**Background**

Every basin, cistern and water heater needs a valve at the wall, so that one fixture can be shut off for repair. We want an angle stop valve: water comes straight out of the wall and leaves upwards into a flexible hose. It stays in view, is left open for years, and must still work when somebody finally needs it.

**Goals**

- Shut with two fingers in one movement, without a second grip, at no more than 15 N.
- Show by the handle's position whether it is open or shut.
- Pass at least 12 L/min with 3 bar across it.
- Hide a tile hole up to 50 mm across, with the cover touching the wall.
- Factory cost under 6 euros at 100,000 a year.

**Constraints**

- Inlet: a 1/2 inch taper pipe nipple (ISO 7-1) standing 13 mm out of the finished wall. Its thread may start at any angle, yet the outlet must end upright.
- Outlet: a hose with a G1/2 nut (ISO 228-1) and flat washer.
- Drinking water, 5 to 75 °C, 8 bar working pressure, 16 bar proof pressure.
- The handle takes 100 N where the fingers rest, either pressed toward the wall or turned against the end of its travel.
- Nothing more than 100 mm from the wall. Valves often stand in pairs, so nothing that turns may reach more than 50 mm from the pipe's centre line.
- Mass under 500 g.
- Bright finish that stands up to bathroom cleaners.

We are a tap maker. Between our own halls and regular suppliers we have plastics and rubber moulding, sand and die casting, automatic lathes and machining centres, gear cutting, presses, hot forging, tube bending, brazing, polishing, plating and vacuum coating. Technical ceramics, seals and standard hardware are bought.

## Design

**What the brief asks of the metal**

1. **Loads.** Fingers rest about 40 mm from the axis, so 100 N means 4 N m, as torque on the end stops or as bending from a push. Pressure is mild by comparison. The hard parts are turning easily after years at rest, and meeting a nipple whose thread starts anywhere.

**Shutting in one movement**

2. **Ceramic discs, a quarter turn.** A screw-down washer over an 11 mm seat needs 11/4 = 2.75 mm of lift. With a 2 mm lead that is 1.4 turns, so the hand must regrip. A ball valve turns 90 degrees, but its soft seats rest on the ball for years while scale grows. Two lapped alumina discs wipe each other clean.

3. **Handle on the pipe's axis.** From seat to handle end the mechanism takes about 60 mm. Set sideways it would break the 50 mm limit. Along the axis it ends 89.5 mm from the wall.

4. **Ports.** The fixed disc has two opposite quadrant ports. The moving disc is a butterfly whose wings overlap the shut ports by 1.2 mm; play in tongue, ears and bore can take about 0.4 mm of that. The narrowest passage is the part of the ports seen through the 11 mm support ring: 2 × 17.5 = 35 mm². At 12 L/min the speed is 200 cm³/s ÷ 0.35 cm² = 5.7 m/s, a velocity pressure of 0.16 bar, which leaves ample room for the bends.

5. **A ring chamber.** Water leaves the discs sideways through two windows in the cartridge barrel. The body's chamber is 23.5 mm across round an 18.3 mm barrel, so the windows may end at any angle when the cartridge is tight.

**Keeping the discs pressed together**

6. **The seal is the spring.** A silicone ring 4.4 mm high is squeezed to 3.8 mm between the body's seat and the fixed disc. It seals and preloads the stack, so no metal spring is needed. The cartridge shoulder bottoms on the body 26.5 mm above the seat, and that depth sets the squeeze. A stainless ring inside keeps the silicone out of the stream.

7. **Thrust.** At 8 bar, shut, water adds 201 mm² × 0.8 = 161 N to roughly 30 N from the seal. A PTFE washer carries this on 32 mm²: about 6 MPa, and 11 MPa at proof pressure. PTFE yields near 15 MPa at room temperature and sooner when hot, so the washer is shut in a recess.

**Stops and stem**

8. **Brass takes the stop load.** Flats on the stem's head meet two lugs in the shell. At 4 N m each lug carries about 400 N on 4.3 mm², or 94 MPa, against a yield of 220 MPa for shell bar ordered in temper R430. The ceramic never feels the stop.

9. **Stem.** Hard-drawn brass, 350 MPa yield. Torsion is worst in the 6.6 mm O-ring grooves: 16 × 4000/(π × 6.6³) = 71 MPa. A push on the lever bends the 6.8 mm neck: 32 × 4000/(π × 6.8³) = 130 MPa. The collar is wider than the stem's bore, so pressure cannot drive the stem out, even with the handle off. A clip stops inward movement after 0.3 mm.

**Upright on any nipple**

10. **Inlet.** A female Rp1/2 socket over sealing tape seals on its flanks, so the fitter can stop with the outlet upright. That leaves the body up to one pitch, 1.8 mm, short of the wall. ISO 7-1 lets the nipple's gauge length vary by another turn, so the gap can reach 3.6 mm.

11. **Sliding flange.** A flange trapped by the body would stand off by the same gap. This one has a sleeve that slides on an O-ring on the body's rear spigot and grips over 2.6 mm. At 62 mm across it passes a 50 mm hole by 6 mm all round.

**Body and handle**

12. **Body.** Forged brass CW617N, 31.5 mm across, with 4 mm of wall round the chamber. The wall under the outlet thread is 2.1 mm. A 36 mm body would add π/4 × (36² − 31.5²) × 49 = 11.7 cm³, about 98 g, and break the mass limit. Forging needs far less metal than cutting a branched body from bar.

13. **Handle.** The cost aim decides for die-cast zinc over forged brass: the blind splined socket comes off the core pin, where brass would need it cut. Zinc is acceptable because the handle touches no drinking water and is plated against splashes. The lever reaches 43.5 mm, is 2.7 mm thick and lies in line with the outlet when open. At the hub it is 29 mm wide: 100 × 24.25/(29 × 2.7²/6) = 69 MPa, against a yield above 200 MPa.

14. **Fixing.** An M4 set screw opposite the lever locks the handle, and a plated ABS plug hides it.

**Making 100,000 a year**

- Body: hot forged with the dies parted through both axes, turned at three ports, polished, plated. Seat, thread and shoulder face are cut in one chucking, because their depths set the seal's squeeze.
- Flange: blanked from 0.5 mm stainless strip, drawn, its sleeve plunged, restruck, polished, plated.
- Handle: die cast, drilled, tapped, polished, plated.
- Plug: injection moulded, plated.
- Shell: turned from brass bar, then hexagon, pockets, grooves and windows milled.
- Stem: turned, head milled, spline hobbed; the neck lets the hob run out.
- Thrust washer: turned from PTFE rod. Support: parted from stainless tube. Base seal: compression moulded.
- Bought: both discs, EPDM O-rings and inlet washer, retaining clip, set screw.

**Putting it together**

1. Slide the greased thrust washer and two O-rings onto the stem.
2. Push the stem through the shell from the barrel end and press on the clip.
3. Add the greased moving disc, then the fixed disc with its ears in their grooves.
4. Push the support into the base seal, and both into the barrel.
5. Fit the shell O-ring, screw the cartridge into the body and test for leaks.
6. Fit the handle at the open stop, lever in line with the outlet; tighten the screw and press in the plug.
7. Press in the inlet washer, then fit the flange O-ring and flange.

All grease is silicone approved for drinking water.

**Check against the brief**

- One movement: met, 90 degrees.
- 15 N at the fingers: to be tested. Dry discs could exceed the limit, so the valve depends on its grease. Easy turning after years at rest isn't shown: test aged, scaled cartridges, and if they exceed 15 N, change to discs with a low-friction coating.
- Position shows the state: met within 9 degrees. The cartridge thread is not timed and the 20 teeth step by 18 degrees.
- 12 L/min at 3 bar: to be tested; 35 mm² should be ample.
- Tile hole: met for width, 62 mm over 50 mm. Touching the wall is met up to a gap of 2.6 mm but missed at 3.6 mm; the sleeve's grip must grow by over 1 mm.
- Outlet upright: met. If the body stops short, up to 3.6 mm of spigot shows, and the nipple misses the inlet washer. Even at the wall it only touches it (16 − 3 = 13 mm), leaving the tape to seal alone, as is normal on a taper thread, so the washer could be left out.
- Hose thread: met, male G1/2, 9.5 mm long with a flat end.
- 8 and 16 bar: stresses in the metal from pressure are low; tightness and creep of the thrust washer to be tested. The taper nipple also spreads the socket where the flange O-ring's groove leaves 2.1 mm of wall; that hoop stress is still to be worked out. The lead-in at the body's mouth lies beside the shell O-ring and leaves part of it less well backed; move the groove inward and deepen its bore to match before release.
- 100 N on the handle: stem, stops and lever meet it by calculation; the cast boss and its ribs, the clip, the cartridge's hold in the body and the body's hold on the nipple are to be tested.
- Projection: met, 89.5 to 93.1 mm. Reach: met, 43.5 mm.
- Mass: met, about 420 g.
- Drinking water, temperature range and finish: to be tested.
- Cost: not costed. The cast spline, forged body, moulded plug and seal used as a spring serve it. Forging the body solid works against it, since the bores become chips.
- The plug's 0.1 mm interference is close to the scatter of moulding and plating; check it on first parts.

design.py (build123d, millimetres) builds the pieces and their assembly, and ends with product, the parts list, where each made piece names the folder of its shop programs. Its other words: bodies: what moves as one, the first standing still; joins: how the copies of a body hold; joints: a tree, each at 0 in the pose drawn; holds_by: the pair that keeps a setting, or hand, or load; stops: copies that meet at the end of a range; order: each copy with the way it comes from, and how far; show: about six seconds of the product at work; stands: false if it is held, hung or bolted down; mounted: what a wall, door or bench holds; comes_out: pulls right out; yearly: how many are made in a year; spec: the ratings, loads, sizes and flows of such a product.

FILE: design.py
import math

from build123d import *

# Every piece is built along its own z; on the valve's axis, outlet and lever point toward +x.

# Pipe thread: G1/2 to ISO 228 on outlet and cartridge; the inlet's Rp1/2 to ISO 7-1 has the same profile
G_D, G_PITCH, G_DEPTH, G_ANGLE, G_ROOT = 20.955, 1.814, 1.162, 55, 0.3
G_CREST = 20.7  # the outlet's flat crests, truncated to pass a ring gauge after plating

# Wall flange; z = 0 is the wall
FLANGE_D, FLANGE_H, FLANGE_R = 62, 5, 1
SHEET, SLEEVE_BORE = 0.5, 26.8  # the sleeve slides on the body's O-ring

# Body; z = 0 is the wall
BODY_D, BODY_END, BODY_R = 31.5, 54, 1
SPIGOT_D = 26
MOUTH_Z = 56.5
OUTLET_Z, OUTLET_H, OUTLET_THREAD, OUTLET_BORE = 35, 37, 9.5, 14.5
NECK_D, NECK_BLEND, RUN_OUT, LEAD = 22, 2.5, 1, 1.2
OUTLET_DEPTH, THROAT_D = 18, 9
INLET_D, INLET_THREAD, INLET_DEPTH, RELIEF_D = 26.6, 12, 16, 21.7  # socket for the 1/2 inch wall nipple
INLET_WASHER = (22, 14, 3)  # outside, bore and thickness; it sits tight in the relief behind the thread
GRIP_RING, GRIP_ROOT, GRIP_Z, GRIP_W = (25, 1), 25.2, 1.4, 1.4  # O-ring that holds the flange, and its groove
SEAT_Z, SEAT_D = 30, 11
CHAMBER_D, CHAMBER_L = 23.5, 15
GLAND_D, GLAND_L = 21.6, 3  # bore for the shell O-ring
RING_LEAD = 0.9  # lead-in for the O-rings: so long, and so much wider than the bore
EASE = 0.4  # chamfers and small clearances
OUTLET_FOOT = OUTLET_H - OUTLET_THREAD
TURNS = math.ceil(OUTLET_THREAD / G_PITCH)

# Cartridge; z = 0 is the seat
BARREL_D, BARREL_Z, BORE_D, BORE_LEAD = 18.3, 0.3, 16, 0.3
THREAD_Z, GROOVE_D, GROOVE_W = 15.5, 18.4, 2.8
SHELL_RING, STEM_RING = (18, 2), (6.5, 1.5)  # O-rings, bore and cord
SHOULDER_D, SHOULDER_H, HEX_AF, HEX_H = 24, 2.5, 17, 6.5
SEAL_H, SQUEEZE, SEAL_BORE, RIB_R = 4.4, 0.6, 13.4, 0.3
BEAD_BORE, BEAD_FOOT, BEAD_CREST = 11.8, 1.1, 0.3  # the seal's bead, which grips the support
SUPPORT_D, SUPPORT_H, SUPPORT_WALL = 12, 3, 0.5
DISC_D, FIXED_H, MOVING_H = 15.8, 2.6, 4
PORT_D, PORT_LAP, PORT_R = 12.6, 0.6, 0.6
KEY_D, KEY_AT, KEY_PLAY = 3, 7, 0.2  # ears of the fixed disc; the tongue has the same play
WINDOW_H, WINDOW_AT = 3, 5.3  # lower than the moving disc, so that a band of the bore guides it all round
HEAD_D, HEAD_AF, HEAD_H = 14, 8.5, 4
TONGUE_D, TONGUE_W, TONGUE_H = 11, 3, 1.5
POCKET_D, POCKET_R, LUG_GAP = 15.8, 1.6, 0.4
RECESS_D, COLLAR_D, COLLAR_H, WASHER_H, WASHER_BORE = 12.2, 11.8, 1, 1, 9.2
STEM_BORE, STEM_PLAY = 9, 0.06
RING_ROOT, RING_W, RING_ZS = 6.6, 2, (23, 28)
CLIP_BORE, CLIP_D, CLIP_H, CLIP_GROOVE, CLIP_PLAY = 7, 14, 0.9, 0.95, 0.3  # DIN 6799 size 7
SPLINE_D, SPLINE_ROOT, TEETH, SPLINE_L, SPLINE_LEAD = 7.6, 6.8, 20, 11, 0.8  # 7.6 x 20 tap serration
TOOTH_FOOT, TOOTH_CREST = 0.43, 0.12  # half widths; the hobbed flanks are slightly curved
SHANK_END, STEM_END = 40, 57
SHOULDER_Z = MOUTH_Z - SEAT_Z
SHELL_END = SHOULDER_Z + SHOULDER_H + HEX_H
FIXED_Z = SEAL_H - SQUEEZE
MOVING_Z = FIXED_Z + FIXED_H
HEAD_Z = MOVING_Z + MOVING_H
FOOT_Z = HEAD_Z - TONGUE_H
WASHER_Z = HEAD_Z + HEAD_H + COLLAR_H
FLAT_H = TONGUE_H + HEAD_H + EASE / 2
FLOOR_Z = WASHER_Z + WASHER_H
CLIP_Z = SHELL_END + CLIP_PLAY
NECK_Z = SHANK_END + (STEM_BORE - STEM_PLAY - SPLINE_ROOT) / 2
SPLINE_Z = STEM_END - SPLINE_L

# Handle; z = 0 is the rim of its skirt
HANDLE_Z, HANDLE_L, HUB_D, EDGE_R = 55.5, 34, 31.5, 0.5
LEVER_L, LEVER_T, LEVER_BLEND = 43.5, 2.7, 2
FLANK, TIP_R = 5, 7  # the lever's width
CURL_L, CURL_R, CURL_TURN, SCREW_IN = 8, 20, 35, 9.5
DRAFT, CORE_DRAFT = 0.5, 2
SKIRT_BORE, CROWN_BORE, CAP_T, CORE_R = 28, 26.2, 2.5, 0.5
BOSS_D, RIB_W, WEB_W = 11.5, 1.2, 7
SOCKET_PLAY, SOCKET_TAPER, SOCKET_MOUTH = 0.03, 0.1, 8.8  # play a side at the socket's floor, its draft a side, and its countersink
SCREW_D, SCREW_PITCH, SCREW_L, SCREW_KEY, SCREW_CUP = 4, 0.7, 8, 2, 2  # ISO 4029
SOCKET_END = SEAT_Z + STEM_END - HANDLE_Z
BOSS_Z = SOCKET_END - SPLINE_L
SCREW_Z = HANDLE_L - SCREW_IN
SLOPE = math.tan(math.radians(DRAFT))
SCREW_FACE = HUB_D / 2 - SCREW_IN * SLOPE

# Screw plug; z = 0 is the underside of its head
PLUG_D, PLUG_H, PLUG_R = 8.4, 1.8, 0.7
PLUG_HOLE, PLUG_SHANK, PLUG_CORE, PLUG_L = 4.9, 5, 2.4, 3.4
FLUTES, FLUTE_R, FLUTE_DEPTH = 8, 0.7, 0.3

UP = (Align.CENTER, Align.CENTER, Align.MIN)
OUTLET = Plane.YZ.shift_origin((0, 0, OUTLET_Z))
SCREW = Plane(origin=(0, 0, SCREW_Z), x_dir=(0, 0, 1), z_dir=(-1, 0, 0))


def section(points, *rounds):
    """A half section through (r, z) points, with each (corner, radius) rounded."""
    with BuildSketch() as sketch:
        Polygon(*points, align=None)
        for corner, radius in rounds:
            fillet(sketch.vertices().sort_by_distance(corner)[0], radius)
    return Plane.XZ * sketch.face()


def quadrants(gap, turn):
    """Two opposite quadrants, each set back from the centre lines by gap."""
    with BuildSketch() as sketch:
        with PolarLocations(0, 2, turn), Locations((gap, gap)):
            Rectangle(BORE_D, BORE_D, align=Align.MIN)
    return sketch.sketch


def spline_points(play=0):
    """The outline of the spline, grown by play."""
    root, tip = SPLINE_ROOT / 2 + play, SPLINE_D / 2 + play
    foot, crest = TOOTH_FOOT + play / 2, TOOTH_CREST + play / 2
    tooth = [(root, -foot), (tip, -crest), (tip, crest), (root, foot)]
    corners = [(r, math.tau * k / TEETH + aside / r) for k in range(TEETH) for r, aside in tooth]
    return [(r * math.cos(a), r * math.sin(a)) for r, a in corners]


def stop_pockets():
    """The room in which the stem's head swings a quarter turn between two lugs."""
    with BuildSketch() as sketch:
        Circle(POCKET_D / 2)
        add(quadrants(HEAD_AF / 2, 90), mode=Mode.SUBTRACT)
        fillet(sketch.vertices().filter_by(lambda v: math.hypot(v.X, v.Y) > HEAD_D / 2), POCKET_R)
    return sketch.sketch


def thread_groove():
    """One turn of the G1/2 groove, rising from z = 0."""
    root, height = G_D / 2 - G_DEPTH, G_DEPTH + 0.2
    mouth = G_ROOT / 2 + height * math.tan(math.radians(G_ANGLE / 2))
    with BuildPart() as groove:
        sweep(section([(root, -G_ROOT / 2), (root + height, -mouth), (root + height, mouth), (root, G_ROOT / 2)]),
              Helix(G_PITCH, G_PITCH, root), is_frenet=True)
    return groove.part


def make_body():
    r, spigot, thread, neck, chamber, gland = (d / 2 for d in (BODY_D, SPIGOT_D, G_D, NECK_D, CHAMBER_D, GLAND_D))
    inlet, grip, relief, crest = (d / 2 for d in (INLET_D, GRIP_ROOT, RELIEF_D, G_CREST))
    near, far = GRIP_Z - GRIP_W / 2, GRIP_Z + GRIP_W / 2
    with BuildPart() as body:
        # Barrel, with a grooved spigot for the flange and a plain one that reaches into the handle
        revolve(section([(0, 0), (inlet - EASE, 0), (inlet, EASE), (inlet, near), (grip, near), (grip, far), (inlet, far),
                         (inlet, FLANGE_H), (r, FLANGE_H), (r, BODY_END), (spigot, BODY_END), (spigot, MOUTH_Z - EASE),
                         (spigot - EASE, MOUTH_Z), (0, MOUTH_Z)],
                        ((r, FLANGE_H), BODY_R), ((r, BODY_END), BODY_R)))
        # Outlet branch, male G1/2 with a flat end for the hose washer
        outlet = section([(0, 0), (neck, 0), (neck, OUTLET_FOOT - RUN_OUT), (crest, OUTLET_FOOT), (crest, OUTLET_H - LEAD),
                          (crest - LEAD, OUTLET_H), (0, OUTLET_H)])
        revolve(OUTLET * outlet, Axis(OUTLET.origin, OUTLET.z_dir))
        fillet(body.edges(Select.NEW), NECK_BLEND)
        groove = thread_groove()
        for turn in range(TURNS):
            add(OUTLET.offset(OUTLET_FOOT + (turn + 0.5) * G_PITCH) * groove, mode=Mode.SUBTRACT)
        # Inlet socket with a flat floor for its washer, seat, ring chamber, cartridge thread and O-ring bore
        revolve(section([(0, 0), (thread, 0), (thread, INLET_THREAD), (relief, INLET_THREAD), (relief, INLET_DEPTH),
                         (SEAT_D / 2, INLET_DEPTH), (SEAT_D / 2, SEAT_Z), (chamber, SEAT_Z), (chamber, SEAT_Z + CHAMBER_L),
                         (thread, SEAT_Z + CHAMBER_L), (thread, MOUTH_Z - GLAND_L), (gland, MOUTH_Z - GLAND_L),
                         (gland, MOUTH_Z - RING_LEAD), (gland + RING_LEAD / 2, MOUTH_Z), (0, MOUTH_Z)]), mode=Mode.SUBTRACT)
        with Locations(OUTLET.offset(OUTLET_H)):
            CounterBoreHole(THROAT_D / 2, OUTLET_BORE / 2, OUTLET_DEPTH, OUTLET_H)
    return body.part


def make_wall_flange():
    """Pushed back to the wall once the valve is tight: its sleeve grips over more than one turn of the inlet thread."""
    r, bore, under = FLANGE_D / 2, SLEEVE_BORE / 2, FLANGE_H - SHEET
    front, back = [(r, FLANGE_H), (bore, FLANGE_H)], [(bore + SHEET, under), (r - SHEET, under)]
    with BuildPart() as flange:
        revolve(section([(r, 0), *front, (bore, 0), (bore + SHEET, 0), *back, (r - SHEET, 0)],
                        *[(corner, FLANGE_R) for corner in front], *[(corner, FLANGE_R - SHEET) for corner in back]))
    return flange.part


def lever_side(top, bottom):
    """The side view of a layer of the lever, between two depths under its outer face. The tip curls toward the wall."""
    curl = LEVER_L - CURL_L
    with BuildSketch() as side:
        with BuildLine():
            outer, inner = (JernArc((curl, HANDLE_L - depth), (1, 0), CURL_R - depth, -CURL_TURN) for depth in (top, bottom))
            Polyline(outer @ 0, (-LEVER_L, HANDLE_L - top), (-LEVER_L, HANDLE_L - bottom), inner @ 0)
            Line(outer @ 1, inner @ 1)
        make_face()
    return Plane.XZ * side.face()


def handle_outside():
    r, under = HUB_D / 2, HANDLE_L - LEVER_T
    root, reach = (r - LEVER_T * SLOPE, under), r + 2 * LEVER_BLEND
    tip_angle = 90 - FLANK - math.degrees(math.acos(r / LEVER_L))
    with BuildPart() as outside:
        # Hub, blended into the lever
        revolve(section([(0, 0), (r - HANDLE_L * SLOPE, 0), root, (reach, under), (reach, HANDLE_L), (0, HANDLE_L)], (root, LEVER_BLEND)))
        extrude(lever_side(0, LEVER_T), HUB_D, both=True)
        # End view: two flanks run from the hub to the arched tip
        with BuildSketch(Plane.XY.offset(HANDLE_L)) as outline:
            with BuildLine():
                hub = CenterArc((0, 0), r, 90 - FLANK, 180 + 2 * FLANK)
                tip = CenterArc((0, 0), LEVER_L, -tip_angle, 2 * tip_angle)
                Line(hub @ 1, tip @ 0)
                Line(tip @ 1, hub @ 0)
            make_face()
            fillet(outline.vertices().group_by(Axis.X)[-1], TIP_R)
        extrude(amount=-HANDLE_L, taper=DRAFT, mode=Mode.INTERSECT)
        fillet(outside.faces().sort_by(Axis.Z)[-1].edges().filter_by(GeomType.CIRCLE), EDGE_R)
        fillet(outside.faces().sort_by(Axis.Z)[0].edges(), EDGE_R)
        fillet(outside.edges().filter_by(GeomType.LINE).filter_by_position(Axis.Z, under - 0.1, under + 0.1).sort_by(Axis.Y)[0], EDGE_R)
    return outside.part


def handle_hollow():
    """The room in the hub, round a boss that three ribs and the screw's web tie to the skirt."""
    with BuildPart() as hollow:
        with BuildSketch(Plane.XY.offset(BOSS_Z)) as pockets:
            Circle(CROWN_BORE / 2)
            Circle(BOSS_D / 2, mode=Mode.SUBTRACT)
            Rectangle(RIB_W, HUB_D, mode=Mode.SUBTRACT)
            Rectangle(HUB_D, RIB_W, mode=Mode.SUBTRACT)
            Rectangle(HUB_D, WEB_W, align=(Align.MAX, Align.CENTER), mode=Mode.SUBTRACT)
            fillet(pockets.vertices(), 2 * CORE_R)
        extrude(amount=HANDLE_L - CAP_T - BOSS_Z, taper=CORE_DRAFT)
        fillet(hollow.edges().group_by(Axis.Z)[-1], CORE_R)
        with BuildSketch():
            Circle(SKIRT_BORE / 2)
        extrude(amount=BOSS_Z, taper=CORE_DRAFT)
    return hollow.part


def handle_casting():
    mouth = SOCKET_MOUTH / 2
    with BuildPart() as casting:
        add(handle_outside())
        add(handle_hollow(), mode=Mode.SUBTRACT)
        # Splined socket and its countersink, cast on the core pin; the stem's end stands on its floor
        for z, play in (BOSS_Z, SOCKET_PLAY + SOCKET_TAPER), (SOCKET_END, SOCKET_PLAY):
            with BuildSketch(Plane.XY.offset(z)):
                Polygon(*spline_points(play), align=None)
        loft(ruled=True, mode=Mode.SUBTRACT)
        revolve(section([(0, BOSS_Z), (mouth, BOSS_Z), (0, BOSS_Z + mouth)]), mode=Mode.SUBTRACT)
    return casting.part


def make_handle():
    r, mouth = HUB_D / 2, PLUG_HOLE / 2
    with BuildPart() as handle:
        add(handle_casting())
        # Set screw hole, with a plain, countersunk mouth for the plug
        with Locations(SCREW.offset(r)):
            CounterSinkHole(mouth, mouth + EASE, PLUG_L + EASE, 90)
            Hole(SCREW_D / 2, r)
    return handle.part


def make_screw_plug():
    r, shank, core = PLUG_D / 2, PLUG_SHANK / 2, PLUG_CORE / 2
    with BuildPart() as plug:
        # Head, and a hollow shank with a lead-in
        revolve(section([(0, PLUG_H), (r, PLUG_H), (r, 0), (shank, 0), (shank, 2 * EASE - PLUG_L), (shank - EASE, -PLUG_L),
                         (core, -PLUG_L), (core, 0), (0, 0)], ((r, PLUG_H), PLUG_R)))
        # Flutes leave ribs that give as the plug is pushed in
        with BuildSketch(), PolarLocations(shank + FLUTE_R - FLUTE_DEPTH, FLUTES):
            Circle(FLUTE_R)
        extrude(amount=-PLUG_L, mode=Mode.SUBTRACT)
    return plug.part


def make_cartridge_shell():
    barrel, bore, thread, groove, shoulder, stem = (d / 2 for d in (BARREL_D, BORE_D, G_D, GROOVE_D, SHOULDER_D, STEM_BORE))
    groove_z, hex_z, lug_z = SHOULDER_Z - GROOVE_W, SHOULDER_Z + SHOULDER_H, HEAD_Z + LUG_GAP
    with BuildPart() as shell:
        # Barrel, G1/2 thread, O-ring groove and shoulder; inside, the seats of discs, washer and stem
        revolve(section([(bore + BORE_LEAD / 2, BARREL_Z), (barrel, BARREL_Z), (barrel, THREAD_Z), (thread, THREAD_Z + thread - barrel),
                         (thread, groove_z), (groove, groove_z), (groove, SHOULDER_Z), (shoulder, SHOULDER_Z), (shoulder, hex_z),
                         (stem, hex_z), (stem, FLOOR_Z + RING_LEAD), (stem + RING_LEAD / 2, FLOOR_Z), (RECESS_D / 2, FLOOR_Z),
                         (RECESS_D / 2, lug_z), (bore, lug_z), (bore, BARREL_Z + BORE_LEAD)]))
        with BuildSketch(Plane.XY.offset(hex_z)):
            RegularPolygon(HEX_AF / 2, 6, major_radius=False)
            Circle(stem, mode=Mode.SUBTRACT)
        extrude(amount=HEX_H)
        extrude(Pos(0, 0, lug_z) * stop_pockets(), HEAD_H, mode=Mode.SUBTRACT)
        # Grooves for the fixed disc's ears, and the two outlet windows
        with PolarLocations(KEY_AT, 2, 90):
            Cylinder(KEY_D / 2, MOVING_Z + EASE, align=UP, mode=Mode.SUBTRACT)
        with Locations((0, 0, MOVING_Z)), PolarLocations(WINDOW_AT, 2):
            Box(BARREL_D, BARREL_D, WINDOW_H, align=(Align.MIN, Align.CENTER, Align.MIN), mode=Mode.SUBTRACT)
    return shell.part


def stem_outline():
    """The turned outline of the stem as (r, z), from the tongue to the spline's end."""
    head, collar, shank, root, clip, neck, spline = (d / 2 for d in (HEAD_D, COLLAR_D, STEM_BORE - STEM_PLAY, RING_ROOT, CLIP_BORE, SPLINE_ROOT, SPLINE_D))
    grooves = [(root, z - RING_W / 2, RING_W) for z in RING_ZS] + [(clip, CLIP_Z, CLIP_GROOVE)]
    return [(TONGUE_D / 2, FOOT_Z), (TONGUE_D / 2, HEAD_Z), (head, HEAD_Z), (head, HEAD_Z + HEAD_H),
            (collar, HEAD_Z + HEAD_H), (collar, WASHER_Z), (shank, WASHER_Z),
            *[p for r, z, w in grooves for p in ((shank, z), (r, z), (r, z + w), (shank, z + w))],
            (shank, SHANK_END), (neck, NECK_Z), (neck, SPLINE_Z), (spline, SPLINE_Z + SPLINE_LEAD),
            (spline, STEM_END - SPLINE_LEAD), (spline - SPLINE_LEAD, STEM_END)]


def make_stem():
    with BuildPart() as stem:
        revolve(section([(0, FOOT_Z), *stem_outline(), (0, STEM_END)]))
        # Flats that meet the shell's lugs, and the tongue that drives and centres the disc
        for width, height in (HEAD_AF, FLAT_H), (TONGUE_W, TONGUE_H):
            with Locations((0, 0, FOOT_Z)), PolarLocations(width / 2, 2):
                Box(HEAD_D, HEAD_D, height, align=(Align.MIN, Align.CENTER, Align.MIN), mode=Mode.SUBTRACT)
        with BuildSketch(Plane.XY.offset(STEM_END)):
            Circle(STEM_BORE / 2)
            Polygon(*spline_points(), align=None, mode=Mode.SUBTRACT)
        extrude(amount=-SPLINE_L, mode=Mode.SUBTRACT)
    return stem.part


def make_fixed_disc():
    with BuildPart() as disc:
        with BuildSketch():
            Circle(DISC_D / 2)
            with PolarLocations(KEY_AT, 2, 90):
                Circle((KEY_D - KEY_PLAY) / 2)
        extrude(amount=FIXED_H)
        with BuildSketch() as ports:
            Circle(PORT_D / 2)
            add(quadrants(PORT_LAP, -45), mode=Mode.INTERSECT)
            fillet(ports.vertices(), PORT_R)
        extrude(amount=FIXED_H, mode=Mode.SUBTRACT)
    return disc.part


def make_moving_disc():
    with BuildPart() as disc:
        with BuildSketch() as butterfly:
            Circle(DISC_D / 2)
            add(quadrants(PORT_LAP, -45), mode=Mode.SUBTRACT)
            fillet(butterfly.vertices(), PORT_R)
        extrude(amount=MOVING_H)
        # Recess for the tongue, closed at both ends
        with BuildSketch(Plane.XY.offset(MOVING_H)):
            Circle((TONGUE_D + KEY_PLAY) / 2)
            Rectangle(TONGUE_W + KEY_PLAY, DISC_D, mode=Mode.INTERSECT)
        extrude(amount=-TONGUE_H - KEY_PLAY, mode=Mode.SUBTRACT)
    return disc.part


def make_base_seal():
    """Drawn free: squeezed on the seat, it is also the spring that presses the discs together.
    The barrel backs it against the water, and it bulges inward on both sides of the bead."""
    inner, outer, bead, middle = SEAL_BORE / 2, BORE_D / 2, BEAD_BORE / 2, SEAL_H - FIXED_Z / 2
    with BuildPart() as seal:
        with BuildSketch(Plane.XZ):
            with Locations((inner, RIB_R)):
                Rectangle(outer - inner, SEAL_H - RIB_R, align=Align.MIN)
            with Locations((inner + RIB_R, RIB_R), (outer - RIB_R, RIB_R)):
                Circle(RIB_R)
            Polygon((inner, middle - BEAD_FOOT / 2), (inner, middle + BEAD_FOOT / 2),
                    (bead, middle + BEAD_CREST / 2), (bead, middle - BEAD_CREST / 2), align=None)
        revolve()
        chamfer(seal.edges().filter_by(GeomType.CIRCLE).group_by(Axis.Z)[-1].sort_by(SortBy.RADIUS)[-1], BORE_LEAD)
    return seal.part


def make_ring(outside, bore, height):
    with BuildPart() as ring:
        Cylinder(outside / 2, height, align=UP)
        Hole(bore / 2)
    return ring.part


def make_seal_support():
    return make_ring(SUPPORT_D, SUPPORT_D - 2 * SUPPORT_WALL, SUPPORT_H)


def make_thrust_washer():
    return make_ring(COLLAR_D, WASHER_BORE, WASHER_H)


def make_o_ring(bore, cord):
    """Drawn free, before it is squeezed."""
    with BuildPart() as ring:
        Torus((bore + cord) / 2, cord / 2)
    return ring.part


def make_retaining_clip():
    """The three tongues of the E-clip are drawn as one bore"""
    with BuildPart() as clip:
        add(make_ring(CLIP_D, CLIP_BORE, CLIP_H))
        Box(CLIP_D, 0.85 * CLIP_BORE, CLIP_H, align=(Align.MIN, Align.CENTER, Align.MIN), mode=Mode.SUBTRACT)
    return clip.part


def make_set_screw():
    """The cup point bites into the crests of the spline; it is drawn flat"""
    with BuildPart() as screw:
        with Locations((0, 0, -SCREW_L)):
            Cylinder(SCREW_D / 2, SCREW_L, align=UP)
        chamfer(screw.edges().sort_by(Axis.Z)[0], (SCREW_D - SCREW_CUP) / 2)
        with BuildSketch():
            RegularPolygon(SCREW_KEY / 2, 6, major_radius=False)
        extrude(amount=-SCREW_KEY, mode=Mode.SUBTRACT)
    return screw.part

if __name__ == "__main__":
    wall = Plane(origin=(0, 0, FLANGE_D / 2), x_dir=(0, 0, 1), z_dir=(1, 0, 0)).location
    seat, hub = wall * Pos(0, 0, SEAT_Z), wall * Pos(0, 0, HANDLE_Z)
    stem_ring = make_o_ring(*STEM_RING)
    assembly = Compound(children=[
        wall * make_body(),  # Body-1
        wall * make_wall_flange(),  # Wall flange-1
        wall * Pos(0, 0, GRIP_Z) * make_o_ring(*GRIP_RING),  # Flange O-ring-1
        wall * Pos(0, 0, INLET_DEPTH - INLET_WASHER[2]) * make_ring(*INLET_WASHER),  # Inlet washer-1
        seat * make_cartridge_shell(),  # Cartridge shell-1
        seat * Pos(0, 0, SHOULDER_Z - GROOVE_W / 2) * make_o_ring(*SHELL_RING),  # Shell O-ring-1
        seat * Pos(0, 0, -SQUEEZE) * make_base_seal(),  # Base seal-1
        seat * Pos(0, 0, (FIXED_Z - SUPPORT_H) / 2) * make_seal_support(),  # Seal support-1
        seat * Pos(0, 0, FIXED_Z) * make_fixed_disc(),  # Fixed disc-1
        seat * Pos(0, 0, MOVING_Z) * make_moving_disc(),  # Moving disc-1
        seat * make_stem(),  # Stem-1
        seat * Pos(0, 0, WASHER_Z) * make_thrust_washer(),  # Thrust washer-1
        *[seat * Pos(0, 0, z) * stem_ring for z in RING_ZS],  # Stem O-ring
        seat * Pos(0, 0, CLIP_Z) * make_retaining_clip(),  # Retaining clip-1
        hub * make_handle(),  # Handle-1
        hub * SCREW.offset(SPLINE_D / 2 + SCREW_L).location * make_set_screw(),  # Set screw-1
        hub * SCREW.offset(SCREW_FACE).location * make_screw_plug(),  # Screw plug-1
    ])

AXIS_Z = FLANGE_D / 2
ROOM, WALL, BELOW = [1, 0, 0], [-1, 0, 0], [0, 0, -1]


def pipe_thread(male, start, end):
    return {"male": male, "d": G_D, "pitch": G_PITCH, "from": [0, 0, start], "to": [0, 0, end]}


product = {
    "name": "Angle stop valve, G1/2, quarter turn",
    "yearly": 100000,
    "pieces": {
        "Body": {"folder": "body", "material": "brass CW617N", "finish": "chrome", "threads": [
            pipe_thread(False, 0, INLET_THREAD), pipe_thread(False, MOUTH_Z - GLAND_L, SEAT_Z + CHAMBER_L)]},
        "Wall flange": {"folder": "wall_flange", "material": "stainless steel 304", "finish": "chrome"},
        "Handle": {"folder": "handle", "material": "zinc", "finish": "chrome"},
        "Screw plug": {"folder": "screw_plug", "material": "ABS", "finish": "chrome"},
        "Cartridge shell": {"folder": "cartridge_shell", "material": "brass CW617N", "finish": "brass", "threads": [
            pipe_thread(True, THREAD_Z, SHOULDER_Z - GROOVE_W)]},
        "Stem": {"folder": "stem", "material": "brass CW617N", "finish": "brass"},  # drawn bar in temper R500, 350 MPa yield
        "Thrust washer": {"folder": "thrust_washer", "material": "PTFE", "finish": "white plastic"},
        "Base seal": {"folder": "base_seal", "material": "silicone", "finish": "blue rubber"},
        "Seal support": {"folder": "seal_support", "material": "stainless steel 304", "finish": "stainless steel"},
        "Fixed disc": {"bought": "lapped alumina valve disc, fixed, for 1/2 inch cartridges, silicone greased", "material": "alumina ceramic", "finish": "white ceramic", "grams": 1.5},
        "Moving disc": {"bought": "lapped alumina valve disc, moving, for 1/2 inch cartridges, silicone greased", "material": "alumina ceramic", "finish": "white ceramic", "grams": 1.5},
        "Stem O-ring": {"bought": "ORING {}x{}".format(*STEM_RING), "material": "rubber EPDM"},
        "Shell O-ring": {"bought": "ORING {}x{}".format(*SHELL_RING), "material": "rubber EPDM"},
        "Flange O-ring": {"bought": "ORING {}x{}".format(*GRIP_RING), "material": "rubber EPDM"},
        "Inlet washer": {"bought": "flat rubber washer {}x{}x{}".format(*INLET_WASHER), "material": "rubber EPDM", "finish": "black rubber", "grams": 0.6},
        "Retaining clip": {"bought": f"DIN6799 {CLIP_BORE}", "material": "stainless spring steel 301"},
        "Set screw": {"bought": f"cup point set screw ISO 4029 M{SCREW_D}x{SCREW_L}", "material": "stainless steel 304", "finish": "stainless steel", "grams": 0.5,
                      "threads": [{"male": True, "d": SCREW_D, "pitch": SCREW_PITCH, "from": [0, 0, 0], "to": [0, 0, -SCREW_L]}]},
    },
    "bodies": {
        "valve": ["Body-1"],
        "spindle": ["Stem-1", "Moving disc-1", "Stem O-ring-1", "Stem O-ring-2", "Retaining clip-1", "Handle-1", "Set screw-1",
                    "Screw plug-1"],
        "flange": ["Wall flange-1"],
    },
    "joins": [["Screw plug-1", "Handle-1", "press"], ["Inlet washer-1", "Body-1", "press"]],
    "joints": [{"name": "shut off", "type": "hinge", "on": "valve", "moves": "spindle", "at": [SEAT_Z, 0, AXIS_Z], "axis": WALL,
                "range": [0, 90], "holds_by": ["Stem O-ring-1", "Cartridge shell-1"]},
               {"name": "flange to wall", "type": "slide", "on": "valve", "moves": "flange", "at": [GRIP_Z, 0, AXIS_Z], "axis": WALL,
                "range": [0, FLANGE_H], "comes_out": True, "holds_by": ["Flange O-ring-1", "Wall flange-1"]}],
    "stops": [{"joint": "shut off", "at": at, "between": ["Stem-1", "Cartridge shell-1"]} for at in (0, 90)]
             + [{"joint": "flange to wall", "at": 0, "between": ["Wall flange-1", "Body-1"]}],
    # Stem O-rings, thrust washer and the discs' lapped faces go in with silicone grease approved for drinking water
    "order": [
        {"group": "stem", "steps": [
            {"put": ["Stem-1"]},
            {"put": ["Thrust washer-1"], "from": ROOM, "travel": 45},
            {"put": ["Stem O-ring-1"], "from": ROOM, "travel": 40},
            {"put": ["Stem O-ring-2"], "from": ROOM, "travel": 35}]},
        {"group": "seal", "steps": [
            {"put": ["Base seal-1"]},
            {"put": ["Seal support-1"], "from": ROOM, "travel": 10}]},
        {"group": "cartridge", "steps": [
            {"put": ["Cartridge shell-1"]},
            {"put": ["@stem"], "from": WALL, "travel": 60},
            {"put": ["Retaining clip-1"], "from": BELOW, "travel": 20},
            {"put": ["Moving disc-1"], "from": WALL, "travel": 20},
            {"put": ["Fixed disc-1"], "from": WALL, "travel": 15},
            {"put": ["@seal"], "from": WALL, "travel": 10},
            {"put": ["Shell O-ring-1"], "from": WALL, "travel": 30}]},
        {"put": ["Body-1"]},
        {"put": ["@cartridge"], "from": ROOM, "travel": 35},
        {"put": ["Handle-1"], "from": ROOM, "travel": 35},
        {"put": ["Set screw-1"], "from": BELOW, "travel": 20},
        {"put": ["Screw plug-1"], "from": BELOW, "travel": 10},
        {"put": ["Inlet washer-1"], "from": WALL, "travel": 20},
        {"put": ["Flange O-ring-1"], "from": WALL, "travel": 10},
        {"put": ["Wall flange-1"], "from": WALL, "travel": 15},
    ],
    "show": [{"move": {"shut off": angle}, "seconds": 1.5} for angle in (90, 45, 90, 0)],
    "stands": False,
    "mounted": ["Body-1"],  # screwed over sealing tape onto the wall's nipple
    "spec": {
        "size": [90, 62, 74],
        "grams": 420,
        "mates": [["Body-1", "G1/2"]],
        "flows": [{"of": "water", "bar": 8, "in": [2, 0, AXIS_Z], "out": [OUTLET_Z, 0, AXIS_Z + OUTLET_H - 2],
                   "open": {"shut off": 0}, "shut": {"shut off": 90}, "bore": 6}],
        "loads": [{"in": "Body-1", "bar": 16}, {"joint": "shut off", "newton_metres": 4},
                  {"on": "Handle-1", "newtons": 100, "way": WALL, "at": [HANDLE_Z + HANDLE_L, 0, AXIS_Z + LEVER_L - CURL_L]}],
    },
}
